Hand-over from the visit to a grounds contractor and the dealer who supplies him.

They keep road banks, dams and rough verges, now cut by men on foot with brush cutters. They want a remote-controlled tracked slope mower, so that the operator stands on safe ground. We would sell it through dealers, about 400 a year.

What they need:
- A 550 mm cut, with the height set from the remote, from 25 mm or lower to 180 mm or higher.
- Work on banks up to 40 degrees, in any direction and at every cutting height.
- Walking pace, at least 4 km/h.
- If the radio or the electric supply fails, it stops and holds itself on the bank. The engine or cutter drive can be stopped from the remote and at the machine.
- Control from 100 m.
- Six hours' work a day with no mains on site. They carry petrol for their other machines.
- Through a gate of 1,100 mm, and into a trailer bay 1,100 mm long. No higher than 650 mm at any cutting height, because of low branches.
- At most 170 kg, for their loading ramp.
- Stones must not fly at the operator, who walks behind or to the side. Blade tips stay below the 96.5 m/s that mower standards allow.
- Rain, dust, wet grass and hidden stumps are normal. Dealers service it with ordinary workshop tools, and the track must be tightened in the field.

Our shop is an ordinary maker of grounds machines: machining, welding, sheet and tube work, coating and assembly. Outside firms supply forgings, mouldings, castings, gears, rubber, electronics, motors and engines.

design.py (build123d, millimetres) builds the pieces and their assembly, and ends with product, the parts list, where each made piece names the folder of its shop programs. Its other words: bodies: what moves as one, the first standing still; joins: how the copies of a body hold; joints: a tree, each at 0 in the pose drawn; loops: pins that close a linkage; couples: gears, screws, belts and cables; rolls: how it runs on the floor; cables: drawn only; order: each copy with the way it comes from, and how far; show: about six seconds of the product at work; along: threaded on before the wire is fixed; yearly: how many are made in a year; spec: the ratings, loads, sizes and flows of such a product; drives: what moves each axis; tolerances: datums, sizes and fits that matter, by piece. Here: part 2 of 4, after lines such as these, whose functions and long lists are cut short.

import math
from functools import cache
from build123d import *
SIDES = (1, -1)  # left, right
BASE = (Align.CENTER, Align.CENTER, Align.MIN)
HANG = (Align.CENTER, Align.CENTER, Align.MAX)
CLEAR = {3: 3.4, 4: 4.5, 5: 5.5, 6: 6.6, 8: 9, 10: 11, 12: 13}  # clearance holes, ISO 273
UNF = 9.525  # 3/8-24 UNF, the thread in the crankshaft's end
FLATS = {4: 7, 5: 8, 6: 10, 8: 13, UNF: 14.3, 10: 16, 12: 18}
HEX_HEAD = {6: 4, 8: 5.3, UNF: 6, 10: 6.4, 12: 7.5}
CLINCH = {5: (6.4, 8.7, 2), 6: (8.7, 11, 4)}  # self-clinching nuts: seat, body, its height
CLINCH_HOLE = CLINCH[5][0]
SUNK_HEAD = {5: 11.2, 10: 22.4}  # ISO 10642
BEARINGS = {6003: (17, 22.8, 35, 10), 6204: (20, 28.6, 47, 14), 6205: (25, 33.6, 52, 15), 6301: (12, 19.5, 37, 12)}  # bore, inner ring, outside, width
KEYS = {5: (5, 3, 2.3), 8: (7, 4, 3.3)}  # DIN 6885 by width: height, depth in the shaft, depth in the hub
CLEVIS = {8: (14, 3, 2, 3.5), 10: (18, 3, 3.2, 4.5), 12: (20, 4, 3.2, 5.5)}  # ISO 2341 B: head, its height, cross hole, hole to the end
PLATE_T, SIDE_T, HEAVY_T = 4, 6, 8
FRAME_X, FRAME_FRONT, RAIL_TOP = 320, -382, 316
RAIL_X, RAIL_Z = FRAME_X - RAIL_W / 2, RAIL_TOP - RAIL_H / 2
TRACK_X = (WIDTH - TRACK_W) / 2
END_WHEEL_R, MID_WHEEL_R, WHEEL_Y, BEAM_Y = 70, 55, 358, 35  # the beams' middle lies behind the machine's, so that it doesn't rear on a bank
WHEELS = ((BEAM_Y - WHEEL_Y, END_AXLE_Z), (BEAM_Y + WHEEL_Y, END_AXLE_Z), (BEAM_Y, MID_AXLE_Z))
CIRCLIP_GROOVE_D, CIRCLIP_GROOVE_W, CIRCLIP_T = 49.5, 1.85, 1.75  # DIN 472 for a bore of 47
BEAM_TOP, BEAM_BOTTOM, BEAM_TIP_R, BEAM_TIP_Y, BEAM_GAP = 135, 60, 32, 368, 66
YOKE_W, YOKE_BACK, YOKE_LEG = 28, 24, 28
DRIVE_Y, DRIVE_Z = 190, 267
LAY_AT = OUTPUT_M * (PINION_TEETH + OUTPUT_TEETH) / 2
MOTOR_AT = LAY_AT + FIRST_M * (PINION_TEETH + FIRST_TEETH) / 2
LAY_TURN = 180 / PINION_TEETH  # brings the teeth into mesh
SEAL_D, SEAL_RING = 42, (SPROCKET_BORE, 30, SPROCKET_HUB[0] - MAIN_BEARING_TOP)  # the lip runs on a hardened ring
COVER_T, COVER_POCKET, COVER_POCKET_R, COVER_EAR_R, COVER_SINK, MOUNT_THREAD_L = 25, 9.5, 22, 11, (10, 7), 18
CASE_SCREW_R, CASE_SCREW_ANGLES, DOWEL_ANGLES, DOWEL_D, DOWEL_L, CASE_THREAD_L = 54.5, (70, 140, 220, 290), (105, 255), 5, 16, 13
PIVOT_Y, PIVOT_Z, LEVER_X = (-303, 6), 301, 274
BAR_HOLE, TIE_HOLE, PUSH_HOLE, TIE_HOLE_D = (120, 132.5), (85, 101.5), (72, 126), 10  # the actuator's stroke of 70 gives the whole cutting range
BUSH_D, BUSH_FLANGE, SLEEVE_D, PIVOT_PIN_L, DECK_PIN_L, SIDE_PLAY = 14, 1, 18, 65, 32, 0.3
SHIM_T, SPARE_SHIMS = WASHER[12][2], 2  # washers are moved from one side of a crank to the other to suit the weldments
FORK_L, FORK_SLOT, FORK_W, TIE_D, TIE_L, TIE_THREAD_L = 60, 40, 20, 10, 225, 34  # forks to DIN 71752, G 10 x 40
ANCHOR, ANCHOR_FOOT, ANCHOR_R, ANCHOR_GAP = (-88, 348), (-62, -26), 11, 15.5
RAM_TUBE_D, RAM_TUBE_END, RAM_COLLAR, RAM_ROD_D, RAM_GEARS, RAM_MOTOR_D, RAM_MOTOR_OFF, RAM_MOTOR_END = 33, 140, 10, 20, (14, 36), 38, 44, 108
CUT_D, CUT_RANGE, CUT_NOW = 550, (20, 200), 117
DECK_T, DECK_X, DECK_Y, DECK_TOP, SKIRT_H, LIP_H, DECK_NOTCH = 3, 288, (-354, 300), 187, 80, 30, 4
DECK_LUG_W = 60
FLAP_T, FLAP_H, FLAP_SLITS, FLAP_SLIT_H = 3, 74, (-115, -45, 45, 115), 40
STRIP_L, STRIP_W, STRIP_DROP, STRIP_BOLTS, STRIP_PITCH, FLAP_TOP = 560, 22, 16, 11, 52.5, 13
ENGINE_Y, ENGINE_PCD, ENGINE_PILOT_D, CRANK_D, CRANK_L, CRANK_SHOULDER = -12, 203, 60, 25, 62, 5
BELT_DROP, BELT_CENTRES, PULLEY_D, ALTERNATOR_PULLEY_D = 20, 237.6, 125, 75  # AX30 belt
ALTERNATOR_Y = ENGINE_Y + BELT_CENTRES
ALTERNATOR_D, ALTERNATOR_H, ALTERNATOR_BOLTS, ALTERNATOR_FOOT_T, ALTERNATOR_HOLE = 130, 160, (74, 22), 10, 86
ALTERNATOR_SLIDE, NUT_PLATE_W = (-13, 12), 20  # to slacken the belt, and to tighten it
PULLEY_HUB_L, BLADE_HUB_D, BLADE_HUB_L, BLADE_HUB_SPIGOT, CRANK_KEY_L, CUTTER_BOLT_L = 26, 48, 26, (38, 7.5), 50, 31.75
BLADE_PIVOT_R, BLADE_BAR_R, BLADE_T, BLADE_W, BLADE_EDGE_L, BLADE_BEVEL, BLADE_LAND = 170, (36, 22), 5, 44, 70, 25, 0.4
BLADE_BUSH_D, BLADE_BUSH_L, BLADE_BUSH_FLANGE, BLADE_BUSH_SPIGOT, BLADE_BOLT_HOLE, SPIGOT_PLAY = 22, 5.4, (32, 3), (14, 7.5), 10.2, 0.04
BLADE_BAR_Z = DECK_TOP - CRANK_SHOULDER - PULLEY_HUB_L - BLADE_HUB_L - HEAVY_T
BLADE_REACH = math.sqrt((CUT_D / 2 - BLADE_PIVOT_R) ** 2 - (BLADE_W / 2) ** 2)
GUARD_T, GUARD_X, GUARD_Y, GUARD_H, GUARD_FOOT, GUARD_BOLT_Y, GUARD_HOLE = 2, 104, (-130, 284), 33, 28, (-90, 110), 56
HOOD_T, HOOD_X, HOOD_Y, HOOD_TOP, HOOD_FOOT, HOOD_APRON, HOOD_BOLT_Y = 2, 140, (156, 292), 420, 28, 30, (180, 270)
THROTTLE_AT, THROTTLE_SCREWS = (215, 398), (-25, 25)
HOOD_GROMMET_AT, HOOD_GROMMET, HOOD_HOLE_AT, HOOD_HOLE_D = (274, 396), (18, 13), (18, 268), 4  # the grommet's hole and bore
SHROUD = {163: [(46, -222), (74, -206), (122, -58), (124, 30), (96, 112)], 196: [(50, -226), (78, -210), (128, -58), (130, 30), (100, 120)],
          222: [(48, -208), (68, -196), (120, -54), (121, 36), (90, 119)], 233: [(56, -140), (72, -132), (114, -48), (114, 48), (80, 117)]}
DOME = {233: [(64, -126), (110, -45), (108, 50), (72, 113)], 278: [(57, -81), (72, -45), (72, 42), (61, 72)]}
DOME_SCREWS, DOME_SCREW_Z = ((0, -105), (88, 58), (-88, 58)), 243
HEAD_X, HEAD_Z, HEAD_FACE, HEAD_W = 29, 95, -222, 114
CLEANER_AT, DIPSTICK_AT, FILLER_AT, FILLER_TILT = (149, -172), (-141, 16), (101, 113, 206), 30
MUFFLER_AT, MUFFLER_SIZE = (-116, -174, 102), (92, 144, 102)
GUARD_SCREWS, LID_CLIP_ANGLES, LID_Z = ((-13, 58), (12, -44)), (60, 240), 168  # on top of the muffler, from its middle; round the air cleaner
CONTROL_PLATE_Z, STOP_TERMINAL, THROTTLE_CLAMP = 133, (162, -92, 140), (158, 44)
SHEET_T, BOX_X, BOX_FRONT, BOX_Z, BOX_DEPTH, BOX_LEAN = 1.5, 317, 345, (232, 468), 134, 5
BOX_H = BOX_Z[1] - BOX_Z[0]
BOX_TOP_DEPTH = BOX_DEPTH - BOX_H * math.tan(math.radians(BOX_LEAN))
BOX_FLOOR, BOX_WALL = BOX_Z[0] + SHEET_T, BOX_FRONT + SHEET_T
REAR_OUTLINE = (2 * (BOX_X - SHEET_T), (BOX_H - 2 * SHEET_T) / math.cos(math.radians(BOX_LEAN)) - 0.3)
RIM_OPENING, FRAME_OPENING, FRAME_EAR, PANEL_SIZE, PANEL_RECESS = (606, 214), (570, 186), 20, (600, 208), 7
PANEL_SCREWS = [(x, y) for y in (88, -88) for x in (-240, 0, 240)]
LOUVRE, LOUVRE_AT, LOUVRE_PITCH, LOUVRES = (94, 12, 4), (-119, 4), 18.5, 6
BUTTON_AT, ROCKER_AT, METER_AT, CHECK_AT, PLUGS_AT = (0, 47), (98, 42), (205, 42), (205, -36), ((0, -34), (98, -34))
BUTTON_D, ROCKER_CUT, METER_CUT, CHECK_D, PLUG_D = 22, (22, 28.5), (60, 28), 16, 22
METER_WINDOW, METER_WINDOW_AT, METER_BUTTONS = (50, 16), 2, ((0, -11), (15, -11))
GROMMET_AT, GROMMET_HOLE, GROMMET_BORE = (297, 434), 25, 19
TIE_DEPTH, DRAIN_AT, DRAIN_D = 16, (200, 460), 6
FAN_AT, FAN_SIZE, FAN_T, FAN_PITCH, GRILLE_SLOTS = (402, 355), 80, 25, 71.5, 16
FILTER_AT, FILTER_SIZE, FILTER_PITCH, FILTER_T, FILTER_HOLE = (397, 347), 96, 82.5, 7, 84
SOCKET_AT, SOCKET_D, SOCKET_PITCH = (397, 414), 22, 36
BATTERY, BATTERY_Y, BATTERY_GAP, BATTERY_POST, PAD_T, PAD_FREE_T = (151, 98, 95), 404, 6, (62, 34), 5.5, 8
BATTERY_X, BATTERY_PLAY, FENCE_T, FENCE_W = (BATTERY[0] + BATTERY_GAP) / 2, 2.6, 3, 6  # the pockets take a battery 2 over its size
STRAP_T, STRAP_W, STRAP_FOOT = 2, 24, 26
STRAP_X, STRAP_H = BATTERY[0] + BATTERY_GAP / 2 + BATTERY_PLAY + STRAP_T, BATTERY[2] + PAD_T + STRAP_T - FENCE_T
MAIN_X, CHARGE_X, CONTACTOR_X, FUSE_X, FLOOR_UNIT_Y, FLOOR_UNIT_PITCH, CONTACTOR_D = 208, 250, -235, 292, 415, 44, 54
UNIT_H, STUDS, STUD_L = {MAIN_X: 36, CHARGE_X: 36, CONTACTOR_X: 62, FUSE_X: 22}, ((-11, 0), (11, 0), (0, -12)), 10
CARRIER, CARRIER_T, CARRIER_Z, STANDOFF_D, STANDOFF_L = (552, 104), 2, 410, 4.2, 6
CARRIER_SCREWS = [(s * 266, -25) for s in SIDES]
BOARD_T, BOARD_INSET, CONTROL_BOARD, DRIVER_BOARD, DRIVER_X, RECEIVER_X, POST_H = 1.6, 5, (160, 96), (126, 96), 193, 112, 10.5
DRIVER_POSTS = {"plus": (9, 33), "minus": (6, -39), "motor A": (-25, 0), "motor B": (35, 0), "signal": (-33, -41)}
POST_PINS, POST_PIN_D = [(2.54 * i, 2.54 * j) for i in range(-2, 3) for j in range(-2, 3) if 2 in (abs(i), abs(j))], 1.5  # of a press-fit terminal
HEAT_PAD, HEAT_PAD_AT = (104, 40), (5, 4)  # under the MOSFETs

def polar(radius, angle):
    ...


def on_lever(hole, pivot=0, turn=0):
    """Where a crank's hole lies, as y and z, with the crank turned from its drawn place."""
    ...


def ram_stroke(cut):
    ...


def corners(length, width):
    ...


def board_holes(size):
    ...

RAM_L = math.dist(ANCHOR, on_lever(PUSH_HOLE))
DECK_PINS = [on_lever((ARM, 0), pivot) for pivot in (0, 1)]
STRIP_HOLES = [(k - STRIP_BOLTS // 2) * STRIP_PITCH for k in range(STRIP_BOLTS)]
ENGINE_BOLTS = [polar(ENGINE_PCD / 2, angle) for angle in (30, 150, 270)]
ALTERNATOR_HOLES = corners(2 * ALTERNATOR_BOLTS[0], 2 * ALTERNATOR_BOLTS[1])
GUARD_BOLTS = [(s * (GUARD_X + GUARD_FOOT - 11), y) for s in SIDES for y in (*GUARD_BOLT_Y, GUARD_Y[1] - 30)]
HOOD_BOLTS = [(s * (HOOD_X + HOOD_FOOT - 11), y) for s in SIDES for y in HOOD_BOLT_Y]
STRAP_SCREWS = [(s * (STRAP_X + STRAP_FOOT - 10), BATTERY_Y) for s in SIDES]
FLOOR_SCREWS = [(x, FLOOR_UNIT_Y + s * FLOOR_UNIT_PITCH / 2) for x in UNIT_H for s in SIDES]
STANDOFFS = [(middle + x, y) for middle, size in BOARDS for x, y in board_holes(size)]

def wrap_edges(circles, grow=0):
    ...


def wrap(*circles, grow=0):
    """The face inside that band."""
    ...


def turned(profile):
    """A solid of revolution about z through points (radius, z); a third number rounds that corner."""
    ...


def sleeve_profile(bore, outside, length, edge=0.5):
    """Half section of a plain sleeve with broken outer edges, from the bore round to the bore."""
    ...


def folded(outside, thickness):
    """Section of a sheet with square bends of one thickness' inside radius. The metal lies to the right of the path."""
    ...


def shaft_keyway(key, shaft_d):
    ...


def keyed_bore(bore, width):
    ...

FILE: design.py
def make_actuator_tube():
    return turned([(RAM_ROD_D / 2 + 2, RAM_GEARS[1]), (RAM_TUBE_D / 2, RAM_GEARS[1]), (RAM_TUBE_D / 2, RAM_TUBE_END), (RAM_ROD_D / 2 + 2, RAM_TUBE_END)])


def make_actuator_wiper():
    bore, end = RAM_ROD_D / 2 + 0.05, RAM_TUBE_END + RAM_COLLAR
    return turned([(bore, RAM_TUBE_END), (RAM_TUBE_D / 2, RAM_TUBE_END), (RAM_TUBE_D / 2, end, 2), (bore, end)])


def make_actuator_motor():
    with BuildPart() as motor:
        with Locations((0, RAM_MOTOR_OFF, RAM_GEARS[1])):
            Cylinder(RAM_MOTOR_D / 2, RAM_MOTOR_END - RAM_GEARS[1], align=BASE)
    return motor.part


def make_actuator_motor_cap():
    r = RAM_MOTOR_D / 2
    with BuildPart() as cap:
        with Locations((0, RAM_MOTOR_OFF, RAM_MOTOR_END)):
            add(turned([(0, 0), (r, 0), (r, 8, 2), (6, 8), (5, 10), (0, 10)]))
    return cap.part


def make_actuator_rod():
    nut = RAM_GEARS[1] + 0.2 - ram_stroke(CUT_RANGE[0])  # the screw's nut, at the rod's inner end
    r = RAM_ROD_D / 2
    with BuildPart() as rod:
        add(turned([(0, nut), (r + 1.95, nut), (r + 1.95, nut + 26), (r, nut + 26), (r, RAM_L + 9), (r - 1, RAM_L + 10), (0, RAM_L + 10)]))
        with Locations(Plane.YZ * Pos(0, RAM_L)):
            Cylinder(8.1 / 2, 2 * RAM_ROD_D, mode=Mode.SUBTRACT)
    return rod.part


# Deck and cutter

def deck_holes():
    with BuildSketch() as holes:
        with Locations((0, ENGINE_Y)):
            Circle(ENGINE_PILOT_D / 2 + 0.3)
            with Locations(*ENGINE_BOLTS):
                Circle(CLEAR[8] / 2)
        slide = ALTERNATOR_SLIDE[1] - ALTERNATOR_SLIDE[0]
        with Locations((0, ALTERNATOR_Y + sum(ALTERNATOR_SLIDE) / 2)):  # the alternator slides to tighten the belt
            SlotCenterToCenter(slide, ALTERNATOR_HOLE, rotation=90)
            with Locations(*ALTERNATOR_HOLES):
                SlotCenterToCenter(slide, CLEAR[8], rotation=90)
        with Locations(*GUARD_BOLTS):
            Circle(CLEAR[6] / 2)
        with Locations(*HOOD_BOLTS):
            Circle(CLINCH[6][0] / 2)
    return holes.sketch


def make_deck():  # its top is z = 0
    front, rear = DECK_Y
    notch = 2 * DECK_T + DECK_NOTCH
    with BuildPart() as deck:
        with BuildSketch(Plane.XZ.offset(-front - notch)):
            add(folded([(-DECK_X, -SKIRT_H), (-DECK_X, 0), (DECK_X, 0), (DECK_X, -SKIRT_H)], DECK_T))
        extrude(amount=front - rear + 2 * notch)
        with BuildSketch(Plane.YZ):
            add(folded([(front, -LIP_H), (front, 0), (rear, 0), (rear, -SKIRT_H)], DECK_T))  # steel to below the blades on the operator's side
        extrude(amount=DECK_X - notch, both=True)
        extrude(deck_holes(), amount=DECK_T, dir=(0, 0, -1), mode=Mode.SUBTRACT)
        with Locations(Plane.XZ.offset(-front)):
            with Locations(*[(x, -STRIP_DROP) for x in STRIP_HOLES]):
                Hole(CLEAR[6] / 2, DECK_T)
    return deck.part


def make_deck_lug():  # its origin is the pin
    drop = DECK_TOP - DECK_PINS[0][1]
    with BuildPart() as lug:
        with BuildSketch():
            add(wrap((0, 0, 15), (8 - DECK_LUG_W / 2, drop, 8), (DECK_LUG_W / 2 - 8, drop, 8)))
            with Locations((0, drop)):
                Rectangle(2 * DECK_LUG_W, 20, align=(Align.CENTER, Align.MAX), mode=Mode.SUBTRACT)
            Circle(12.2 / 2, mode=Mode.SUBTRACT)
        extrude(amount=HEAVY_T)
    return lug.part


def make_flap():  # its bolts lie on the x axis
    with BuildPart() as flap:
        with BuildSketch():
            with Locations((0, FLAP_TOP)):
                Rectangle(2 * DECK_X, FLAP_H, align=(Align.CENTER, Align.MAX))
            with Locations(*[(x, FLAP_TOP - FLAP_H) for x in FLAP_SLITS]):
                SlotOverall(2 * FLAP_SLIT_H, FLAP_T, rotation=90, mode=Mode.SUBTRACT)  # as wide as a steel-rule die can cut
            with Locations(*[(x, 0) for x in STRIP_HOLES]):
                Circle(CLEAR[6] / 2, mode=Mode.SUBTRACT)
        extrude(amount=FLAP_T)
    return flap.part


def make_clamp_strip():
    with BuildPart() as strip:
        with BuildSketch():
            RectangleRounded(STRIP_L, STRIP_W, 2)
            with Locations(*[(x, 0) for x in STRIP_HOLES]):
                Circle(CLEAR[6] / 2, mode=Mode.SUBTRACT)
        extrude(amount=DECK_T)
    return strip.part


def make_belt_guard():  # its feet lie at z = 0
    front, rear = GUARD_Y
    notch, foot = 2 * GUARD_T + 3, GUARD_X + GUARD_FOOT
    with BuildPart() as guard:
        with BuildSketch(Plane.XZ.offset(-front - notch)):
            add(folded([(foot, -GUARD_T), (GUARD_X, -GUARD_T), (GUARD_X, -GUARD_H), (-GUARD_X, -GUARD_H), (-GUARD_X, -GUARD_T), (-foot, -GUARD_T)], GUARD_T))
        extrude(amount=front - rear + 2 * notch)
        with BuildSketch(Plane.YZ):
            add(folded([(rear, -3), (rear, -GUARD_H), (front, -GUARD_H), (front, -3)], GUARD_T))
        extrude(amount=GUARD_X - notch, both=True)
        with Locations((0, ENGINE_Y)):
            Hole(GUARD_HOLE / 2)
        with Locations(*GUARD_BOLTS):
            Hole(CLINCH[6][0] / 2)
    return guard.part


def make_alternator_cover():  # its feet stand on z = 0
    (front, rear), high, foot, notch = HOOD_Y, HOOD_TOP - DECK_TOP, HOOD_X + HOOD_FOOT, 2 * HOOD_T + 1
    with BuildPart() as cover:
        with BuildSketch(Plane.XZ.offset(-front - notch)):
            add(folded([(-foot, HOOD_T), (-HOOD_X, HOOD_T), (-HOOD_X, high), (HOOD_X, high), (HOOD_X, HOOD_T), (foot, HOOD_T)], HOOD_T))
        extrude(amount=front + notch - rear)
        with BuildSketch(Plane.YZ):
            add(folded([(front, high - HOOD_APRON), (front, high), (rear, high)], HOOD_T))
        extrude(amount=HOOD_X - notch, both=True)
        with Locations(*HOOD_BOLTS):
            Hole(CLEAR[6] / 2)
        with Locations((*HOOD_HOLE_AT, high)):
            Hole(HOOD_HOLE_D / 2, HOOD_T)
        with Locations(Plane.YZ.offset(-HOOD_X)):
            with Locations((HOOD_GROMMET_AT[0], HOOD_GROMMET_AT[1] - DECK_TOP)):
                Cylinder(HOOD_GROMMET[0] / 2, 4 * HOOD_T, mode=Mode.SUBTRACT)
            with Locations(*[(THROTTLE_AT[0] + y, THROTTLE_AT[1] - DECK_TOP) for y in THROTTLE_SCREWS]):
                Cylinder(CLEAR[5] / 2, 4 * HOOD_T, mode=Mode.SUBTRACT)
    return cover.part


def blade_hub_profile(bore=CRANK_D):
    r, spigot, low = BLADE_HUB_D / 2, (BLADE_HUB_SPIGOT[0] - SPIGOT_PLAY) / 2, -BLADE_HUB_SPIGOT[1]
    return [(bore / 2, low), (spigot - 0.5, low), (spigot, low + 0.5), (spigot, 0), (r, 0), (r, BLADE_HUB_L - 0.5), (r - 0.5, BLADE_HUB_L), (bore / 2, BLADE_HUB_L)]


def make_blade_hub():  # its spigot centres the bar, which bears on it at z = 0
    with BuildPart() as hub:
        add(turned(blade_hub_profile()))
        extrude(keyed_bore(CRANK_D, 8), amount=BLADE_HUB_L, both=True, mode=Mode.SUBTRACT)
    return hub.part


def make_blade_bar():  # balanced with its hub to grade G16, and given two blades of matched weight
    middle, end = BLADE_BAR_R
    with BuildPart() as bar:
        with BuildSketch():
            add(wrap((0, 0, middle), (BLADE_PIVOT_R, 0, end), (0, 0, middle), (-BLADE_PIVOT_R, 0, end)))
            Circle(BLADE_HUB_SPIGOT[0] / 2, mode=Mode.SUBTRACT)
            with GridLocations(2 * BLADE_PIVOT_R, 0, 2, 1):
                Circle(BLADE_BUSH_SPIGOT[0] / 2, mode=Mode.SUBTRACT)
        extrude(amount=HEAVY_T)
    return bar.part


def blade_outline():
    with BuildSketch() as outline:
        Circle(BLADE_W / 2)
        Rectangle(BLADE_REACH, BLADE_W, align=(Align.MIN, Align.CENTER))
        Circle(BLADE_BUSH_D / 2 + 0.2, mode=Mode.SUBTRACT)
    return outline.sketch


def make_swing_blade():  # turns clockwise from above, so the edge is at -y
    run = BLADE_T / math.tan(math.radians(BLADE_BEVEL))
    with BuildPart() as blade:
        extrude(blade_outline(), amount=BLADE_T)
        with BuildSketch(Plane.YZ.offset(BLADE_REACH - BLADE_EDGE_L)):
            Polygon((-BLADE_W / 2, BLADE_LAND), (run - BLADE_W / 2, BLADE_T + BLADE_LAND), (-BLADE_W / 2, BLADE_T + BLADE_LAND), align=None)
        extrude(amount=BLADE_EDGE_L, mode=Mode.SUBTRACT)
    return blade.part


def blade_bush_profile():
    bore, r, (flange_d, flange_t) = BLADE_BOLT_HOLE / 2, BLADE_BUSH_D / 2, BLADE_BUSH_FLANGE
    spigot, high, low = (BLADE_BUSH_SPIGOT[0] - SPIGOT_PLAY) / 2, BLADE_BUSH_SPIGOT[1], -BLADE_BUSH_L - flange_t
    return [(bore, low), (flange_d / 2 - 1.5, low), (flange_d / 2, low + 1.5), (flange_d / 2, -BLADE_BUSH_L), (r, -BLADE_BUSH_L), (r, -0.3), (r - 0.3, 0), (spigot, 0),
            (spigot, high - 0.5), (spigot - 0.5, high), (bore, high)]


def make_blade_bush():  # its shoulder bears on the bar at z = 0, its spigot takes the blade's pull, and its flange hides the screw's head
    profile = blade_bush_profile()
    with BuildPart() as bush:
        add(turned(profile))
        with Locations(Pos(0, 0, profile[0][1]) * Rot(180, 0, 0)):
            CounterSinkHole(BLADE_BOLT_HOLE / 2, SUNK_HEAD[10] / 2, counter_sink_angle=90)
    return bush.part


def pulley_rim(datum_d):
    """Section of a groove for an A belt, ISO 4183, from the lower face round to the upper."""
    r, top, floor = datum_d / 2 + 3.3, 6.5, 6.5 - 12 * math.tan(math.radians(20))
    return [(r, -10), (r, -top), (r - 12, -floor), (r - 12, floor), (r, top), (r, 10)]


def make_engine_pulley():  # the belt's middle is z = 0
    top, web = BELT_DROP - CRANK_SHOULDER, PULLEY_D / 2 - 15
    low = top - PULLEY_HUB_L
    with BuildPart() as pulley:
        add(turned([(0, low), (23, low), (24, -4), (web, -4), (web + 1, -10), *pulley_rim(PULLEY_D), (web + 1, 10), (web, 4), (24, 4), (23, top), (0, top)]))
        extrude(keyed_bore(CRANK_D, 8), amount=PULLEY_HUB_L, both=True, mode=Mode.SUBTRACT)
    return pulley.part


def make_belt():  # A section, 13 x 8
    path = wrap_edges([(0, 0, PULLEY_D / 2), (0, BELT_CENTRES, ALTERNATOR_PULLEY_D / 2)])
    low = 6.5 - 8 * math.tan(math.radians(20))
    with BuildPart() as belt:
        with BuildSketch(Plane(path[0] @ 0, (path[0] @ 0).normalized(), path[0] % 0)):
            Polygon((3.3, -6.5), (3.3, 6.5), (-4.7, low), (-4.7, -low), align=None)
        sweep(path=Wire(path))
    return belt.part


def make_alternator_stator():
    r = ALTERNATOR_D / 2
    with BuildPart() as stator:
        add(turned([(8.55, 0), (r, 0), (r, 22), (r - 7, 22), (r - 7, ALTERNATOR_H - 25), (r, ALTERNATOR_H - 25), (r, ALTERNATOR_H, 6), (0, ALTERNATOR_H), (0, 130), (41, 130), (41, 24), (8.55, 24)]))
        with Locations((0, 0, 22)):
            with PolarLocations(r - 4, 20):
                Box(7.5, 3, ALTERNATOR_H - 47, align=BASE)  # cooling fins
        with Locations((0, 0, ALTERNATOR_H)):
            Box(70, 60, 24, align=BASE)  # rectifier and regulator
        with BuildSketch():  # foot
            RectangleRounded(*(2 * (half + 11) for half in ALTERNATOR_BOLTS), 10)
            Circle(r - 5, mode=Mode.SUBTRACT)
            with Locations(*ALTERNATOR_HOLES):
                Circle(CLEAR[8] / 2, mode=Mode.SUBTRACT)
        extrude(amount=ALTERNATOR_FOOT_T)
    return stator.part


def make_nut_plate():  # lies under the deck, so that the belt is tightened from above
    with BuildPart() as plate:
        with BuildSketch():
            RectangleRounded(NUT_PLATE_W, 2 * ALTERNATOR_BOLTS[1] + NUT_PLATE_W, 4)
            with GridLocations(0, 2 * ALTERNATOR_BOLTS[1], 1, 2):
                Circle(8 / 2, mode=Mode.SUBTRACT)  # M8
        extrude(amount=HEAVY_T)
    return plate.part


def make_alternator_rotor():  # with its pulley
    rim = [(r, z - BELT_DROP) for r, z in pulley_rim(ALTERNATOR_PULLEY_D)]
    return turned([(0, rim[0][1]), *rim, (8.5, rim[-1][1]), (8.5, 24.3), (12, 24.3), (12, 30), (40, 30), (40, 125), (12, 125), (12, 129.7), (0, 129.7)])


def make_throttle_housing():  # z leaves the cover's wall, x points forward, y up
    with BuildPart() as housing:
        with BuildSketch():
            RectangleRounded(84, 30, 6)
            with Locations((-15, 6)):
                Circle(24)
        extrude(amount=32)
        fillet(housing.faces().sort_by(Axis.Z)[-1].edges(), 3)
        with Locations((-15, 6, 15)):
            Cylinder(26, 6, align=BASE, mode=Mode.SUBTRACT)  # the lever's slot
            Cylinder(5, 6, align=BASE)
        with Locations(Pos(42, 0, 18) * Rot(0, 90, 0)):
            Cylinder(5, 12, align=BASE)  # socket of the Bowden cable
        with Locations(*[(x, 0) for x in THROTTLE_SCREWS]):
            Cylinder(5 / 2, 10, align=BASE, mode=Mode.SUBTRACT)
    return housing.part


def make_throttle_lever():
    with BuildPart() as lever:
        with Locations(Pos(-15, 6, 18) * Rot(0, 0, 18)):
            Cylinder(14, 6)
            Box(11, 62, 5.6, align=(Align.CENTER, Align.MIN, Align.CENTER))
            Hole(5.05)
            with Locations((0, 62)):
                add(turned([(0, -29), (6, -29, 3), (7.5, 0), (6, 29, 3), (0, 29)]))
    return lever.part


# Engine: Kohler Command PRO, vertical shaft, bought whole

def both_halves(half):
    return [*half, *[(-x, y) for x, y in half[::-1]]]


def faceted(levels, radius):
    with BuildPart() as body:
        for z, half in levels.items():
            with BuildSketch(Plane.XY.offset(z)) as level:
                Polygon(*both_halves(half), align=None)
                fillet(level.vertices(), radius)
        loft(ruled=True)
    return body.part


@cache
def make_engine_crankcase():
    with BuildPart() as case:
        add(turned([(15.05, -2.5), (ENGINE_PILOT_D / 2, -2.5), (ENGINE_PILOT_D / 2, 0), (112, 0), (112, 8), (90, 12), (94, 52), (98, 52), (98, 62), (93, 62), (88, 140), (100, 150), (100, min(SHROUD)), (0, min(SHROUD)),
                    (0, 130), (45, 130), (45, 40), (15.05, 40)]))
        with Locations(*ENGINE_BOLTS):
            Cylinder(10, 26, align=BASE)
            Cylinder(8 / 2, 20, align=BASE, mode=Mode.SUBTRACT)
        with Locations(Plane.XZ * Pos(HEAD_X, HEAD_Z)):
            with Locations((0, 0, 60)):
                Cylinder(40, 130, align=BASE)  # barrel
            with Locations(*[(0, 0, 100 + 9 * k) for k in range(10)]):
                Box(HEAD_W - 8, 104, 2.5)  # fins
            with Locations((0, 0, -HEAD_FACE)):
                Box(HEAD_W, 104, 34, align=HANG)  # head
        with Locations((HEAD_X, HEAD_FACE + 20, HEAD_Z)):
            Box(60, 30, min(SHROUD) - HEAD_Z, align=BASE)  # carries the housing's nose
        with Locations((DIPSTICK_AT[0] + 25, DIPSTICK_AT[1], 30)):
            Box(80, 60, 15, align=BASE)  # oil pump's pad
    return case.part


def make_engine_crankshaft():
    r = CRANK_D / 2 - 0.015
    with BuildPart() as crank:
        add(turned([(0, -CRANK_L), (r - 1, -CRANK_L), (r, 1 - CRANK_L), (r, -CRANK_SHOULDER), (15, -CRANK_SHOULDER), (15, 40.3), (42, 40.3), (42, 129.7), (0, 129.7)]))
        add(shaft_keyway((8, CRANK_KEY_L, -CRANK_SHOULDER - PULLEY_HUB_L), CRANK_D), mode=Mode.SUBTRACT)
        with Locations((0, 0, -CRANK_L)):
            Cylinder(UNF / 2, 30, align=BASE, mode=Mode.SUBTRACT)
    return crank.part


@cache
def make_engine_blower_housing():
    with BuildPart() as housing:
        add(faceted(SHROUD, 10))
        with BuildSketch(Plane.XY.offset(210)) as badge:  # raised name plate on the nose
            Polygon(*both_halves([(48, -204), (60, -194), (72, -140), (62, -129)]), align=None)
        plate = extrude(amount=40, mode=Mode.PRIVATE)
        add(plate.split(Plane((0, -129, 237), z_dir=(0, 11, -68))))
        with Locations((0, -226, 180)):
            Box(92, 8, 26, mode=Mode.SUBTRACT)  # recess in the nose
        with Locations((*DIPSTICK_AT, min(SHROUD))):
            Cylinder(22, 80, align=BASE, mode=Mode.SUBTRACT)
        with Locations((0, 0, min(DOME))):
            Cylinder(62, 26, align=BASE)
    return housing.part


def starter_axis():
    return Plane((-42, 88, 252), z_dir=(-0.1, 0.8, 0.55), x_dir=(0.99, 0.124, 0))


def make_engine_recoil_cover():
    (low, base), (high, top) = DOME.items()
    outer = faceted(DOME, 6)
    inner = faceted({low - 1: [(x * 0.96, y * 0.965) for x, y in base], high - 3: [(x * 0.97, y * 0.975) for x, y in top]}, 4)
    rings = [[Vector(*point, z) for point in both_halves(half)] for z, half in DOME.items()]
    louvres = []
    for k in range(len(rings[0])):
        for f in (0.17, 0.34, 0.51, 0.68, 0.85) if k % 4 == 3 else (0.25, 0.5, 0.75):
            a, b = (rings[0][i] + (rings[1][i] - rings[0][i]) * f for i in (k, (k + 1) % len(rings[0])))
            louvres.append((Plane((a + b) / 2, b - a, (0, 0, 1)), (b - a).length - 16))
    with BuildPart() as posts:
        with Locations(*[(x, y, low) for x, y in DOME_SCREWS]):
            Cylinder(15, high - low, align=BASE)
        with Locations((0, 95, low)):
            Box(5, 44, high - low, align=BASE)
        add(outer, mode=Mode.INTERSECT)
    with BuildPart() as cover:
        add(outer)
        add(inner, mode=Mode.SUBTRACT)
        for plane, length in louvres:
            with Locations(plane):
                Box(length, 16, 4.2, mode=Mode.SUBTRACT)
        with BuildSketch(Plane.XY.offset(high)):
            with Locations(*[(s * 55, y) for s in SIDES for y in range(-42, 40, 10)]):
                Rectangle(22, 4.5)
            for y, length in ((-50, 76), (-60, 90), (-70, 100), (46, 76), (55, 90), (64, 100)):
                with Locations((0, y)):
                    Rectangle(length, 4.5)
        extrude(amount=-4, mode=Mode.SUBTRACT)
        add(posts.part)
        with Locations(*[(x, y, DOME_SCREW_Z) for x, y in DOME_SCREWS]):
            Cylinder(12, high - low, align=BASE, mode=Mode.SUBTRACT)
        with Locations(starter_axis()):
            Cylinder(11, 18, align=BASE)  # rope guide
    return cover.part


def make_engine_cover_nut():
    with BuildPart() as nut:
        Cylinder(7, 1.5, align=BASE)
        with BuildSketch():
            RegularPolygon(5, 6, major_radius=False)
        extrude(amount=7)
        Cylinder(3, 10, align=BASE)
    return nut.part


def make_engine_starter_grip():
    with BuildPart() as grip:
        with BuildSketch(starter_axis().offset(18) * Rot(90, 0, 0)) as side:
            Polygon((-8, 0), (8, 0), (11, 18), (38, 20), (34, 38), (0, 43), (-34, 38), (-38, 20), (-11, 18), align=None)
            fillet([v for v in side.vertices() if v.Y > 1], 6)
        extrude(amount=10, both=True)
    return grip.part


def filler_axis():
    return Pos(FILLER_AT) * Rot(0, FILLER_TILT, 0)


def make_engine_fuel_tank():
    with BuildPart() as tank:
        with Locations((4, 111, 172)):
            Box(252, 96, 88)
        fillet(tank.edges(), 20)
        with BuildSketch(Plane((4, 111, 168))):
            RectangleRounded(258, 102, 23)  # seam
        extrude(amount=5)
        with Locations(filler_axis()):
            add(turned([(0, -14), (25, -14), (25, 46), (0, 46)]))
        add(faceted(SHROUD, 10), mode=Mode.SUBTRACT)
        add(make_engine_crankcase(), mode=Mode.SUBTRACT)
    return tank.part


def make_engine_fuel_cap():
    with BuildPart() as cap:
        add(turned([(0, 46), (38, 46), (37, 76, 6), (22, 78), (21, 76.5), (0, 76.5)]))
        with Locations((0, 0, 52)):
            with PolarLocations(42, 8):
                Cylinder(8, 30, align=BASE, mode=Mode.SUBTRACT)  # finger flutes
    return cap.part


def make_engine_air_cleaner():
    with BuildPart() as cleaner:
        for z, r in ((150, 50), (216, 50), (222, 51.5), (268, 50), (274, 45)):
            with BuildSketch(Plane.XY.offset(z)):
                RegularPolygon(r, 12, rotation=15)
        loft(ruled=True)
        add(turned([(0, 120), (26, 120), (28, 138), (46, 144), (46, 150), (0, 150)]))
        add(turned([(0, LID_Z - 7), (52, LID_Z - 7), (52, LID_Z - 0.5), (50.5, LID_Z - 0.5), (50.5, LID_Z + 0.5), (52, LID_Z + 0.5), (52, LID_Z + 5), (48, LID_Z + 8), (0, LID_Z + 8)]))  # rims of base and lid
        with Locations((0, 0, 274)):
            Cylinder(36, 1, align=HANG, mode=Mode.SUBTRACT)  # sunk field
        with Locations((0, 0, LID_Z + 8)):
            with PolarLocations(52, 2, start_angle=LID_CLIP_ANGLES[0]):
                Box(10, 12, 44)  # seats of the clips
    return cleaner.part


def make_engine_lid_clip():  # a wire bail with its lever; it lies on its seat at z = 0
    with BuildPart() as clip:
        with BuildSketch():
            RectangleRounded(17, 30, 5)
            RectangleRounded(13, 26, 3, mode=Mode.SUBTRACT)
            with Locations((0, 4)):
                Rectangle(15, 2)
                Rectangle(6, 20, align=(Align.CENTER, Align.MIN))
        extrude(amount=2)
    return clip.part


def make_engine_control_plate():  # with the speed and governor levers, the governor's spring and the ignition's stop terminal
    x, y, z = STOP_TERMINAL
    with BuildPart() as plate:
        with BuildSketch(Plane.XY.offset(CONTROL_PLATE_Z)) as base:
            Polygon((80, -104), (x, -104), (x, -40), (150, 30), (166, 44), (158, 54), (80, 30), align=None)
            fillet(base.vertices(), 4)
        extrude(amount=2)
        with BuildSketch(Plane.XY.offset(CONTROL_PLATE_Z + 5)):
            add(wrap((138, -50, 11), (152, -76, 5)))
            add(wrap((136, 16, 9), (*THROTTLE_CLAMP, 5)))
        extrude(amount=2)
        with Locations(*[(*place, CONTROL_PLATE_Z) for place in ((138, -50), (136, 16), THROTTLE_CLAMP)]):
            Cylinder(4, 12, align=BASE)  # pivots and the cable's clamp
        with Locations(Pos(137, -17, CONTROL_PLATE_Z + 9) * Rot(90, 0, 0)):
            Cylinder(3, 62)
        with Locations((x, y, z)):
            Box(14, 16, 12, align=(Align.MAX, Align.CENTER, Align.CENTER))
        add(make_engine_crankcase(), mode=Mode.SUBTRACT)
    return plate.part


def make_engine_carburettor():
    left = HEAD_X + HEAD_W / 2
    with BuildPart() as carburettor:
        with Locations(Plane.YZ.offset(left) * Pos(-198, 96)):
            Cylinder(16, 82, align=BASE)
            with Locations((0, 0, 0), (0, 0, 58)):
                Box(44, 36, 7, align=BASE)
        with Locations((123, -196, 0)):
            add(turned([(0, 30), (5, 30), (5, 38), (19, 40, 5), (21, 68), (24, 68), (24, 73), (15, 73), (15, 90), (0, 90)]))  # float bowl
        with Locations((*CLEANER_AT, 120)):
            Cylinder(22, 34, align=HANG)
    return carburettor.part


def make_engine_valve_cover():
    with BuildPart() as cover:
        for depth, width, height, corner in ((0, HEAD_W, 104, 22), (5, HEAD_W, 104, 22), (6, HEAD_W - 12, 94, 24), (24, 76, 70, 12)):
            with BuildSketch(Plane.XZ.offset(depth - HEAD_FACE) * Pos(HEAD_X, HEAD_Z)) as level:
                Rectangle(width, height)
                chamfer(level.vertices(), corner)
        loft(ruled=True)
        with BuildSketch(Plane.XZ.offset(-HEAD_FACE) * Pos(HEAD_X, HEAD_Z)):
            with Locations(*corners(HEAD_W - 26, 80)):
                RegularPolygon(5, 6, major_radius=False)
        extrude(amount=11)
    return cover.part


def make_engine_plug_cap():
    with BuildPart() as cap:
        with Locations(Plane.YZ.offset(HEAD_X - HEAD_W / 2) * Pos(HEAD_FACE + 12, 132)):
            Cylinder(9, 26, align=HANG)
        with Locations((HEAD_X - HEAD_W / 2 - 17, HEAD_FACE + 12, 132)):
            Cylinder(6, 26, align=BASE)
    return cap.part


def muffler_body(grow):
    with BuildPart() as body:
        with Locations(MUFFLER_AT):
            Box(*(size + 2 * grow for size in MUFFLER_SIZE))
        chamfer(body.edges().filter_by(Axis.X).group_by(Axis.Z)[-1].sort_by(Axis.Y)[0], 20 + grow / 2)
        fillet(body.edges(), 10 + grow)
    return body.part


def make_engine_muffler():
    inner = MUFFLER_AT[0] + MUFFLER_SIZE[0] / 2
    with BuildPart() as muffler:
        add(muffler_body(0))
        with BuildSketch(Plane.YZ.offset(inner - 3) * Pos(*MUFFLER_AT[1:])) as seam:
            Rectangle(MUFFLER_SIZE[1] + 8, MUFFLER_SIZE[2] + 12)
            fillet(seam.vertices(), 26)
        extrude(amount=9)
        with Locations(Plane.YZ.offset(inner) * Pos(HEAD_FACE + 17, 85)):
            Cylinder(14, HEAD_X - HEAD_W / 2 - inner, align=BASE)  # pipe from the head
    return muffler.part


def make_engine_muffler_guard():
    x, y, z = MUFFLER_AT
    width, length, height = MUFFLER_SIZE
    with BuildPart() as guard:
        add(muffler_body(3))
        split(bisect_by=Plane.YZ.offset(x + width / 2 - 3), keep=Keep.BOTTOM)
        with Locations(Plane.XZ.offset(length / 2 - y) * Pos(x, z - 2)):
            Cylinder(20, 7, align=BASE)  # outlet
            Cylinder(14, 8, align=BASE, mode=Mode.SUBTRACT)
            with Locations(*[(-29, k) for k in range(-32, 30, 11)], *[(k, j) for k in (-4, 20) for j in (-33, 26)]):
                Box(14, 5, 12, mode=Mode.SUBTRACT)
        with Locations(*[(x + k, y + j, z + height / 2) for k in (-26, 0, 24) for j in range(-40, 60, 12)]):
            Box(14, 5, 12, mode=Mode.SUBTRACT)
        with Locations(*[(x - width / 2, y + j, z + k) for j in (-38, 0, 38) for k in range(-34, 30, 12)]):
            Box(12, 26, 5, mode=Mode.SUBTRACT)
        add(muffler_body(0), mode=Mode.SUBTRACT)
    return guard.part


def make_engine_guard_screw():
    with BuildPart() as screw:
        Cylinder(5, 1, align=BASE)
        with BuildSketch():
            RegularPolygon(3.5, 6, major_radius=False)
        extrude(amount=4)
    return screw.part


def make_engine_oil_filter():  # with the filler tube above it
    return turned([(0, 45), (30, 45), (30, 112, 8), (12, 116), (11, 186), (15, 190), (15, 198), (0, 198)])


def make_engine_dipstick():
    with BuildPart() as dipstick:
        add(turned([(0, 198), (19, 198), (19, 210, 4), (0, 213)]))
        with BuildSketch(Plane.YZ) as wing:
            Polygon((-18, 208), (18, 208), (20, 230), (4, 230), (-16, 220), align=None)
            fillet(wing.vertices().group_by(Axis.Y)[-1], 4)
        extrude(amount=3, both=True)
    return dipstick.part


# Electrical box

def make_box_shell():  # y and z from its lower front edge
    with BuildPart() as shell:
        with BuildSketch(Plane.YZ):
            add(folded([(BOX_DEPTH, 0), (0, 0), (0, BOX_H), (BOX_TOP_DEPTH, BOX_H)], SHEET_T))
        extrude(amount=BOX_X - SHEET_T, both=True)
        with Locations(Plane.XZ):
            with Locations(*[(s * GROMMET_AT[0], GROMMET_AT[1] - BOX_Z[0]) for s in SIDES]):
                Cylinder(GROMMET_HOLE / 2, 2 * SHEET_T, mode=Mode.SUBTRACT)
            with Locations(*[(x, CARRIER_Z + y - BOX_Z[0]) for x, y in CARRIER_SCREWS]):
                Cylinder(CLEAR[5] / 2, 2 * SHEET_T, mode=Mode.SUBTRACT)
        with Locations(*[(x, y - BOX_FRONT) for x, y in STRAP_SCREWS + FLOOR_SCREWS]):
            Cylinder(CLEAR[5] / 2, 2 * SHEET_T, mode=Mode.SUBTRACT)
        with Locations(*[(s * DRAIN_AT[0], DRAIN_AT[1] - BOX_FRONT) for s in SIDES]):
            Cylinder(DRAIN_D / 2, 2 * SHEET_T, mode=Mode.SUBTRACT)
    return shell.part


def box_end_outline():
    with BuildSketch() as outline:
        Polygon((BOX_FRONT, BOX_Z[0]), (BOX_FRONT + BOX_DEPTH, BOX_Z[0]), (BOX_FRONT + BOX_TOP_DEPTH, BOX_Z[1]), (BOX_FRONT, BOX_Z[1]), align=None)
        fillet(outline.vertices().group_by(Axis.X)[0], 2 * SHEET_T)
    return outline.sketch


def make_fan_end():
    with BuildPart() as end:
        with BuildSketch():
            add(box_end_outline())
            with Locations(FAN_AT):
                with PolarLocations(0, GRILLE_SLOTS):
                    add(wrap((17, 0, 1.6), (35, 0, 3.6)), mode=Mode.SUBTRACT)
                with GridLocations(FAN_PITCH, FAN_PITCH, 2, 2):
                    Circle(CLEAR[4] / 2, mode=Mode.SUBTRACT)
        extrude(amount=SHEET_T)
    return end.part

def make_filter_end():
    with BuildPart() as end:
        with BuildSketch():
            add(box_end_outline())
            with Locations(FILTER_AT):
                Circle(FILTER_HOLE / 2, mode=Mode.SUBTRACT)
                with GridLocations(FILTER_PITCH, FILTER_PITCH, 2, 2):
                    Circle(CLEAR[4] / 2, mode=Mode.SUBTRACT)
            with Locations(SOCKET_AT):
                Circle(SOCKET_D / 2 + 0.2, mode=Mode.SUBTRACT)
                with GridLocations(SOCKET_PITCH, 0, 2, 1):
                    Circle(CLEAR[4] / 2, mode=Mode.SUBTRACT)
        extrude(amount=SHEET_T)
    return end.part


def make_box_rim():
    with BuildPart() as rim:
        with BuildSketch():
            Rectangle(*REAR_OUTLINE)
            RectangleRounded(*RIM_OPENING, 3, mode=Mode.SUBTRACT)
        extrude(amount=SHEET_T)
    return rim.part


def make_panel_frame():
    with BuildPart() as frame:
        with BuildSketch():
            Rectangle(*REAR_OUTLINE)
            RectangleRounded(*FRAME_OPENING, 8, mode=Mode.SUBTRACT)
            with Locations(*[(x, y + math.copysign(FRAME_EAR / 4, y)) for x, y in PANEL_SCREWS]):
                SlotCenterToCenter(FRAME_EAR / 2, FRAME_EAR, rotation=90)
            with Locations(*PANEL_SCREWS):
                Circle(CLINCH_HOLE / 2, mode=Mode.SUBTRACT)
        extrude(amount=SHEET_T)
    return frame.part


def make_rear_panel():
    length, width, rise = LOUVRE
    with BuildPart() as hood:
        with BuildSketch(Plane.YZ):
            Polygon((-width / 2, 0), (width / 2, 0), (-width / 2, rise), align=None)
        extrude(amount=length / 2, both=True)
        with BuildSketch(Plane.XZ):
            Trapezoid(length, rise, 45, align=(Align.CENTER, Align.MIN))
        extrude(amount=width, both=True, mode=Mode.INTERSECT)
    with BuildPart() as panel:
        with BuildSketch():
            Rectangle(*PANEL_SIZE)
            for places, d in ((PANEL_SCREWS, CLEAR[5]), ([BUTTON_AT], BUTTON_D + 0.3), ([CHECK_AT], CHECK_D + 0.2), (PLUGS_AT, PLUG_D)):
                with Locations(*places):
                    Circle(d / 2, mode=Mode.SUBTRACT)
            for place, size in ((ROCKER_AT, ROCKER_CUT), (METER_AT, METER_CUT)):
                with Locations(place):
                    Rectangle(*size, mode=Mode.SUBTRACT)
        extrude(amount=SHEET_T)
        for z, mode in ((SHEET_T, Mode.ADD), (0, Mode.SUBTRACT)):
            with Locations((*LOUVRE_AT, z)):
                with GridLocations(0, LOUVRE_PITCH, 1, LOUVRES):
                    add(hood.part, mode=mode)
    return panel.part


def make_board_carrier():
    with BuildPart() as carrier:
        with BuildSketch():
            RectangleRounded(*CARRIER, 5)
            with Locations(*STANDOFFS):
                Circle(STANDOFF_D / 2, mode=Mode.SUBTRACT)
            with Locations(*CARRIER_SCREWS):
                Circle(CLINCH_HOLE / 2, mode=Mode.SUBTRACT)
        extrude(amount=CARRIER_T)
    return carrier.part


def bare_board(size):
    with BuildPart() as board:
        with BuildSketch():
            Rectangle(*size)
            with Locations(*board_holes(size)):
                Circle(3.2 / 2, mode=Mode.SUBTRACT)
        extrude(amount=BOARD_T)
    return board.part


def make_control_board():
    return bare_board(CONTROL_BOARD)


def make_driver_board():
    with BuildPart() as board:
        add(bare_board(DRIVER_BOARD))
        with Locations(*[place for name, place in DRIVER_POSTS.items() if name != "signal"]):
            with Locations(*POST_PINS):
                Hole(POST_PIN_D / 2)
    return board.part


def make_battery_strap():
    foot = STRAP_X + STRAP_FOOT
    with BuildPart() as strap:
        with BuildSketch(Plane.XZ):
            add(folded([(-foot, STRAP_T), (-STRAP_X, STRAP_T), (-STRAP_X, STRAP_H), (STRAP_X, STRAP_H), (STRAP_X, STRAP_T), (foot, STRAP_T)], STRAP_T))
        extrude(amount=STRAP_W / 2, both=True)
        with Locations(*[(x, 0) for x, _ in STRAP_SCREWS]):
            Hole(CLINCH_HOLE / 2)
    return strap.part


def make_battery_fence():  # lies on the floor under the strap's feet and keeps the batteries from sliding
    with BuildPart() as fence:
        with BuildSketch():
            RectangleRounded(2 * (STRAP_X + STRAP_FOOT), BATTERY[1] + 2 * FENCE_W, 4)
            with GridLocations(2 * BATTERY_X, 0, 2, 1):
                RectangleRounded(BATTERY[0] + BATTERY_PLAY, BATTERY[1] + BATTERY_PLAY, 2, mode=Mode.SUBTRACT)
            with Locations(*[(x, y - BATTERY_Y) for x, y in STRAP_SCREWS]):
                Circle(CLEAR[5] / 2, mode=Mode.SUBTRACT)
        extrude(amount=FENCE_T)
    return fence.part


def make_battery_pad():  # foam tape, which the strap squeezes onto the batteries
    with BuildPart() as pad:
        Box(2 * BATTERY[0] - 20, STRAP_W - 5, PAD_FREE_T, align=HANG)
    return pad.part


def make_battery():
    with BuildPart() as battery:
        Box(*BATTERY, align=BASE)
        fillet(battery.edges().filter_by(Axis.Z), 4)
        with Locations(*[(BATTERY_POST[0], s * BATTERY_POST[1], BATTERY[2]) for s in SIDES]):
            Cylinder(6, 4, align=BASE)  # M5 terminals, both at one end
    return battery.part


def floor_unit(body, height, studs):
    """A switchgear body on a foot with two M5 inserts, and M6 studs on top."""
    with BuildPart() as unit:
        Box(40, FLOOR_UNIT_PITCH + 16, 10, align=BASE)
        add(body)
        with Locations(*[(x, y, height) for x, y in STUDS[:studs]]):
            Cylinder(3, STUD_L, align=BASE)
        with GridLocations(0, FLOOR_UNIT_PITCH, 1, 2):
            Cylinder(5 / 2, 10, align=BASE, mode=Mode.SUBTRACT)
    return unit.part


def make_breaker():
    with BuildPart() as body:
        Box(40, 34, UNIT_H[MAIN_X], align=BASE)
        with Locations((0, 19, 24)):
            Box(16, 6, 10)  # reset lever
    return floor_unit(body.part, UNIT_H[MAIN_X], 2)


def make_fuse_block():  # a stud for each fuse, and one that feeds both
    height = UNIT_H[FUSE_X]
    with BuildPart() as body:
        Box(40, 34, height, align=BASE)
        with Locations(*[(s * 10, 11, height) for s in SIDES]):
            Box(19, 5, 7, align=BASE)  # blade fuses
    return floor_unit(body.part, height, 3)


def make_cable_tie():  # round the cables behind a grommet; its mount faces +x
    wall = BOX_X - SHEET_T - GROMMET_AT[0]
    with BuildPart() as tie:
        Cylinder(GROMMET_BORE / 2 + 1.3, 4.8)
        with Locations((wall, 0)):
            Box(3, 25, 25, align=(Align.MAX, Align.CENTER, Align.CENTER))
            Box(wall - GROMMET_BORE / 2, 10, 8, align=(Align.MAX, Align.CENTER, Align.CENTER))
        Hole(GROMMET_BORE / 2)
    return tie.part


def make_contactor():  # studs: drivers, batteries
    height = UNIT_H[CONTACTOR_X]
    return floor_unit(turned([(0, 0), (CONTACTOR_D / 2, 0), (CONTACTOR_D / 2, height, 3), (0, height)]), height, 2)


def make_heat_pad():  # leads a driver board's heat into the carrier, drawn squeezed
    with BuildPart() as pad:
        Box(*HEAT_PAD, STANDOFF_L - CARRIER_T, align=BASE)
    return pad.part


def make_receiver():
    with BuildPart() as receiver:
        Box(26, 47, 15, align=BASE)
        fillet(receiver.edges().filter_by(Axis.Z), 2)
    return receiver.part


def make_fan_frame():
    with BuildPart() as frame:
        with BuildSketch():
            RectangleRounded(FAN_SIZE, FAN_SIZE, 3.5)
            Circle(FAN_SIZE / 2 - 1.8, mode=Mode.SUBTRACT)
            with GridLocations(FAN_PITCH, FAN_PITCH, 2, 2):
                Circle(4.3 / 2, mode=Mode.SUBTRACT)
        extrude(amount=FAN_T)
        Cylinder(15, 3, align=BASE)
        with PolarLocations(FAN_SIZE / 4 + 3, 4):
            Box(FAN_SIZE / 2 - 8, 3, 3, align=BASE)  # struts
    return frame.part


def make_fan_rotor():
    with BuildPart() as rotor:
        with Locations((0, 0, 3)):
            Cylinder(15, FAN_T - 4, align=BASE)
        with PolarLocations(24.5, 7):
            with Locations(Pos(0, 0, FAN_T / 2 + 1) * Rot(50, 0, 0)):
                Box(23, 20, 1.2)
    return rotor.part


def make_air_filter():
    with BuildPart() as guard:
        with BuildSketch():
            RectangleRounded(FILTER_SIZE, FILTER_SIZE, 5)
            with GridLocations(FILTER_PITCH, FILTER_PITCH, 2, 2):
                Circle(CLEAR[4] / 2, mode=Mode.SUBTRACT)
            with GridLocations(6.5, 0, 11, 1):
                Rectangle(4, FILTER_SIZE - 14, mode=Mode.SUBTRACT)
        extrude(amount=FILTER_T)
    return guard.part


def make_charging_socket():
    with BuildPart() as socket:
        with BuildSketch():
            add(wrap((0, 0, 15), (SOCKET_PITCH / 2, 0, 6), (0, 0, 15), (-SOCKET_PITCH / 2, 0, 6)))
            with GridLocations(SOCKET_PITCH, 0, 2, 1):
                Circle(CLEAR[4] / 2, mode=Mode.SUBTRACT)
        extrude(amount=FILTER_T)
        add(turned([(0, -24), (SOCKET_D / 2, -24), (SOCKET_D / 2, 0), (12.5, 0), (12.5, 12, 2), (0, 12)]))
    return socket.part


def make_grommet(hole, inside, sheet):
    r, bore = hole / 2, inside / 2
    return turned([(bore, 2), (r + 2, 2, 1), (r + 2, 0), (r, 0), (r, -sheet), (r + 1, -sheet), (r + 1, -sheet - 1), (r - 0.5, -sheet - 3), (bore, -sheet - 3)])


def make_stop_button_body():  # for a 22 mm hole, IEC 60947-5-1
    r = BUTTON_D / 2
    return turned([(0, -42), (r - 1, -42), (r - 1, -16), (r, -16), (r, 0), (17, 0), (17, 3), (13, 8), (0, 8)])


def make_stop_button_head():
    return turned([(0, 8), (10, 8), (10, 16), (15, 17), (15, 26, 4), (0, 28)])


def make_check_button():
    r = CHECK_D / 2
    return turned([(0, -26), (r - 1, -26), (r - 1, -15), (r, -15), (r, 0), (r + 2, 0), (r + 1, 2), (r - 2, 2), (r - 2, 2.6), (0, 2.6)])


def snap_case(cut, rim, depth, recess, recess_at=0):
    """A panel part that snaps into a rectangular cut-out."""
    with BuildPart() as case:
        Box(*rim, 2.5, align=BASE)
        chamfer(case.faces().sort_by(Axis.Z)[-1].edges(), 0.6)
        Box(cut[0] - 0.3, cut[1] - 0.3, depth, align=HANG)
        with BuildSketch(Plane.YZ):
            edge = cut[1] / 2 - 0.2
            Polygon((edge, -SHEET_T - 0.1), (edge, -10), (edge + 0.7, -SHEET_T - 0.1), align=None)
            mirror(about=Plane.YZ)
        extrude(amount=4, both=True)
        with Locations((0, recess_at, 1.5)):
            Box(*recess, 2, align=BASE, mode=Mode.SUBTRACT)
    return case.part


def make_rocker_housing():
    return snap_case(ROCKER_CUT, (27, 38), 17, [size - 6 for size in ROCKER_CUT])


def make_rocker():
    half = ROCKER_CUT[1] / 2 - 3.2
    with BuildPart() as rocker:
        with BuildSketch(Plane.YZ):
            Polygon((-half, 1.5), (half, 1.5), (half, 7), (0, 4), (-half, 3.5), align=None)
        extrude(amount=ROCKER_CUT[0] / 2 - 3.2, both=True)
    return rocker.part


def make_voltmeter_case():
    with BuildPart() as case:
        add(snap_case(METER_CUT, (65, 33), 18, METER_WINDOW, METER_WINDOW_AT))
        with BuildSketch():
            with Locations(*METER_BUTTONS):
                SlotOverall(7, 4)
        extrude(amount=3.5)
    return case.part


def make_voltmeter_window():
    with BuildPart() as window:
        with Locations((0, METER_WINDOW_AT, 1.5)):
            Box(METER_WINDOW[0] - 0.2, METER_WINDOW[1] - 0.2, 0.8, align=BASE)
    return window.part


def make_hole_plug():
    r = PLUG_D / 2
    with BuildPart() as plug:
        add(turned([(0, 1.5), (r + 2.2, 1.2), (r + 2.2, 0), (r - 0.05, 0), (r - 0.05, -SHEET_T - 0.1), (r + 0.4, -SHEET_T - 0.4), (r - 0.5, -9), (r - 1.3, -9), (r - 1.3, 0), (0, 0)]))
        with Locations((0, 0, -1)):
            with PolarLocations(r, 6):
                Box(6, 2, 8, align=HANG, mode=Mode.SUBTRACT)
    return plug.part


# Standard parts

def make_ring(bore, outside, thickness):
    with BuildPart() as ring:
        Cylinder(outside / 2, thickness, align=BASE)
        Hole(bore / 2)
    return ring.part


def make_bearing_rings(number):
    bore, inner, outside, width = BEARINGS[number]
    return make_ring(bore, inner, width), make_ring(inner + 0.6, outside, width)


def shank(size, length):
    return turned([(0, 0), (size / 2, 0), (size / 2, 0.6 - length), (size / 2 - 0.6, -length), (0, -length)])


def make_hex_bolt(size, length):
    with BuildPart() as bolt:
        with BuildSketch():
            RegularPolygon(FLATS[size] / 2, 6, major_radius=False)
        extrude(amount=HEX_HEAD[size])
        add(shank(size, length))
    return bolt.part


def make_nut(size, height, flats=None, insert=0):
    flats = flats or FLATS[size]
    with BuildPart() as nut:
        with BuildSketch():
            RegularPolygon(flats / 2, 6, major_radius=False)
        extrude(amount=height)
        if insert:
            with Locations((0, 0, height)):
                Cone(0.47 * flats, 0.4 * flats, insert, align=BASE)
        Hole(size / 2)
    return nut.part


def make_pan_screw(size, length):
    head, high = {3: (5.6, 2.4), 4: (8, 3.1), 5: (9.5, 3.7)}[size]
    with BuildPart() as screw:
        add(turned([(0, 0), (head / 2, 0), (head / 2, high, high / 2), (0, high)]))
        add(shank(size, length))
        with Locations((0, 0, high)):
            Box(head / 2, size / 5, high, mode=Mode.SUBTRACT)
            Box(size / 5, head / 2, high, mode=Mode.SUBTRACT)
    return screw.part


def make_socket_screw(size, length, sunk=False):
    r = SUNK_HEAD[size] / 2 if sunk else 0.85 * size
    with BuildPart() as screw:
        add(turned([(0, 0), (r, 0), (0, -r)] if sunk else [(0, 0), (r, 0), (r, size - 0.5), (r - 0.5, size), (0, size)]))
        add(shank(size, length))
        with BuildSketch(Plane.XY.offset(0 if sunk else size)):
            RegularPolygon((0.3 if sunk else 0.4) * size, 6, major_radius=False)
        extrude(amount=-0.4 * size, mode=Mode.SUBTRACT)
    return screw.part


def make_flange_nut():  # DIN 6927 M10
    with BuildPart() as nut:
        add(make_nut(10, 11.4, 15))
        add(turned([(5, 0), (10.9, 0), (10.9, 1.5), (7.5, 3), (5, 3)]))
    return nut.part


def make_clinch_nut(size):
    hole, body, high = CLINCH[size]
    return turned([(size / 2, -0.9), (hole / 2, -0.9), (hole / 2, 0), (body / 2, 0), (body / 2, high), (size / 2, high)])


def make_clevis_pin(size, length):
    head, high, hole, end = CLEVIS[size]
    r = size / 2 - 0.025
    with BuildPart() as pin:
        add(turned([(0, high), (head / 2 - 1, high), (head / 2, high - 1), (head / 2, 0), (r, 0), (r, 1.5 - length), (r - 0.8, -length), (0, -length)]))
        with Locations(Pos(0, 0, end - length) * Rot(90, 0, 0)):
            Cylinder(hole / 2, size, mode=Mode.SUBTRACT)
    return pin.part


def make_split_pin(size):  # ISO 1234, opened behind a clevis pin of that size; it lies along y
    wire, r = CLEVIS[size][2] * 0.6, size / 2 + 0.1
    with BuildPart() as pin:
        with BuildSketch():
            Rectangle(wire, 2 * r + 3)
            with Locations((0, r + wire + 0.6)):
                Circle(wire + 0.8)
                Circle(wire / 2 + 0.3, mode=Mode.SUBTRACT)
            for s in SIDES:
                with Locations(Pos(0, -r - 1) * Rot(0, 0, s * 60)):
                    Rectangle(wire / 2, size / 2, align=(Align.CENTER, Align.MAX))
        extrude(amount=wire / 2, both=True)
    return pin.part


def make_key(width, length):  # lies in a keyway of a shaft along z, its floor at x = 0
    with BuildPart() as key:
        with BuildSketch(Plane((0, 0, 0), (0, 0, 1), (1, 0, 0))):
            SlotOverall(length, width)
        extrude(amount=KEYS[width][0])
    return key.part


def make_dowel():
    r = DOWEL_D / 2
    return turned([(0, 0), (r - 0.5, 0), (r, 0.5), (r, DOWEL_L - 0.5), (r - 0.5, DOWEL_L), (0, DOWEL_L)])


def make_circlip():
    with BuildPart() as clip:
        with BuildSketch():
            Circle(CIRCLIP_GROOVE_D / 2 - 0.02)
            with Locations((1, 0)):
                Circle(CIRCLIP_GROOVE_D / 2 - 3.4, mode=Mode.SUBTRACT)
            with Locations(polar(20.5, 17), polar(20.5, -17)):
                Circle(3.2)
                Circle(1.25, mode=Mode.SUBTRACT)
            with Locations((22, 0)):
                Rectangle(10, 6, mode=Mode.SUBTRACT)
        extrude(amount=CIRCLIP_T)
    return clip.part


def make_shaft_seal():  # its air side is z = 0
    r, outer = SEAL_RING[1] / 2, SEAL_D / 2
    return turned([(r + 1.5, 0), (outer - 0.5, 0), (outer, 0.7), (outer, 6.3), (outer - 0.5, 7), (outer - 2, 7), (outer - 2, 2), (r + 2.2, 2), (r + 2.2, 6.6), (r + 1.6, 6.6), (r, 5), (r + 1.4, 2)])


def make_seal_ring():
    return turned(sleeve_profile(*SEAL_RING, edge=1))


def make_flanged_bush():
    return turned([(6.02, BUSH_FLANGE), (10, BUSH_FLANGE), (10, 0), (BUSH_D / 2, 0), (BUSH_D / 2, -7.4), (BUSH_D / 2 - 0.2, -8), (6.02, -8)])


# Places

def facing(point, way, x_dir=None):
    """A place whose z axis points along way."""
    return Plane(point, x_dir or ((0, 1, 0) if way[0] else (1, 0, 0)), way).location


def upright(x, thickness, y=0, z=0, turn=0):
    """A flat piece, drawn in y and z, with its middle at x."""
    return facing((x - thickness / 2, y, z), (1, 0, 0)) * Rot(0, 0, turn)


def axle(s, y, z, x=TRACK_X):
    return facing((s * x, y, z), (s, 0, 0))


def drive(s, x=0, y=0, z=0):
    return facing((s * FRAME_X, DRIVE_Y, DRIVE_Z), (s, 0, 0), (0, 0, 1)) * Pos(x, y, z)


def on_layshaft(s, x=0, z=0):
    return drive(s, LAY_AT) * Rot(0, 0, LAY_TURN) * Pos(x, 0, z)


def motor_flange(s):  # clocked so that the cable leaves to the rear
    return drive(s, MOTOR_AT, 0, -COVER_T) * Rot(0, 0, -120 if s > 0 else 0)


def ram(s):
    (y0, z0), (y1, z1) = ANCHOR, on_lever(PUSH_HOLE)
    return facing((s * RAIL_X, y0, z0), (0, y1 - y0, z1 - z0))


def engine(x=0, y=0, z=0):
    return Pos(x, ENGINE_Y + y, DECK_TOP + z)


def cutter(x=0, z=0):
    return Pos(x, ENGINE_Y, BLADE_BAR_Z + z)


def rear_face(x=0, y=0, z=0):
    middle = (0, BOX_FRONT + (BOX_DEPTH + BOX_TOP_DEPTH) / 2, sum(BOX_Z) / 2)
    return facing(middle, (0, *polar(1, BOX_LEAN)), (-1, 0, 0)) * Pos(x, y, z)


def panel(place=(0, 0), z=0):
    rise = (PANEL_RECESS + 1.5 * SHEET_T) * math.tan(math.radians(BOX_LEAN))  # keeps the recessed frame midway between floor and lid
    return rear_face(place[0], place[1] + rise, z - PANEL_RECESS)


def carrier(x=0, y=0, z=0):
    return facing((0, BOX_WALL, CARRIER_Z), (0, 1, 0), (-1, 0, 0)) * Pos(x, y, z)


def box_end(s, place, shift=(0, 0), z=0):
    return facing((s * (BOX_X + z), place[0] + shift[0], place[1] + shift[1]), (s, 0, 0))


def flap_line(x=0, z=0):
    return facing((x, DECK_Y[0] - z, DECK_TOP - STRIP_DROP), (0, -1, 0))


def behind_pin(place, size, length):
    """Places of the washer and the split pin on a clevis pin."""
    _, _, hole, end = CLEVIS[size]
    return place * Pos(0, 0, end - length + hole / 2), place * Pos(0, 0, end - length)


OVER = Rot(180, 0, 0)
THROTTLE = facing((-HOOD_X, *THROTTLE_AT), (-1, 0, 0), (0, -1, 0))
AXLES = [axle(s, y, z) for s in SIDES for y, z in WHEELS]
CHEEK_FACES = [(s, end, face) for s in SIDES for end in (-1, 1) for face in (1, -1)]  # side, front or rear, outer or inner cheek
CHEEK_OUT = BEAM_GAP / 2 + PLATE_T
TENSION_HEAD_Y = WHEEL_Y - YOKE_BACK - HEX_HEAD[10]
TIE_PINS = [on_lever(TIE_HOLE, pivot) for pivot in (0, 1)]
PUSH_PIN_L, ANCHOR_PIN_L, FORK_PIN_L = 60, 30, 30
PIVOT_PIN_PLACES = [axle(s, y, PIVOT_Z, FRAME_X) for s in SIDES for y in PIVOT_Y]
DECK_PIN_PLACES = [axle(s, y, z, LEVER_X + HEAVY_T / 2 + SHIM_T) for s in SIDES for y, z in DECK_PINS]
FORK_PIN_PLACES = [axle(s, y, z, LEVER_X + FORK_W / 2) for s in SIDES for y, z in TIE_PINS]
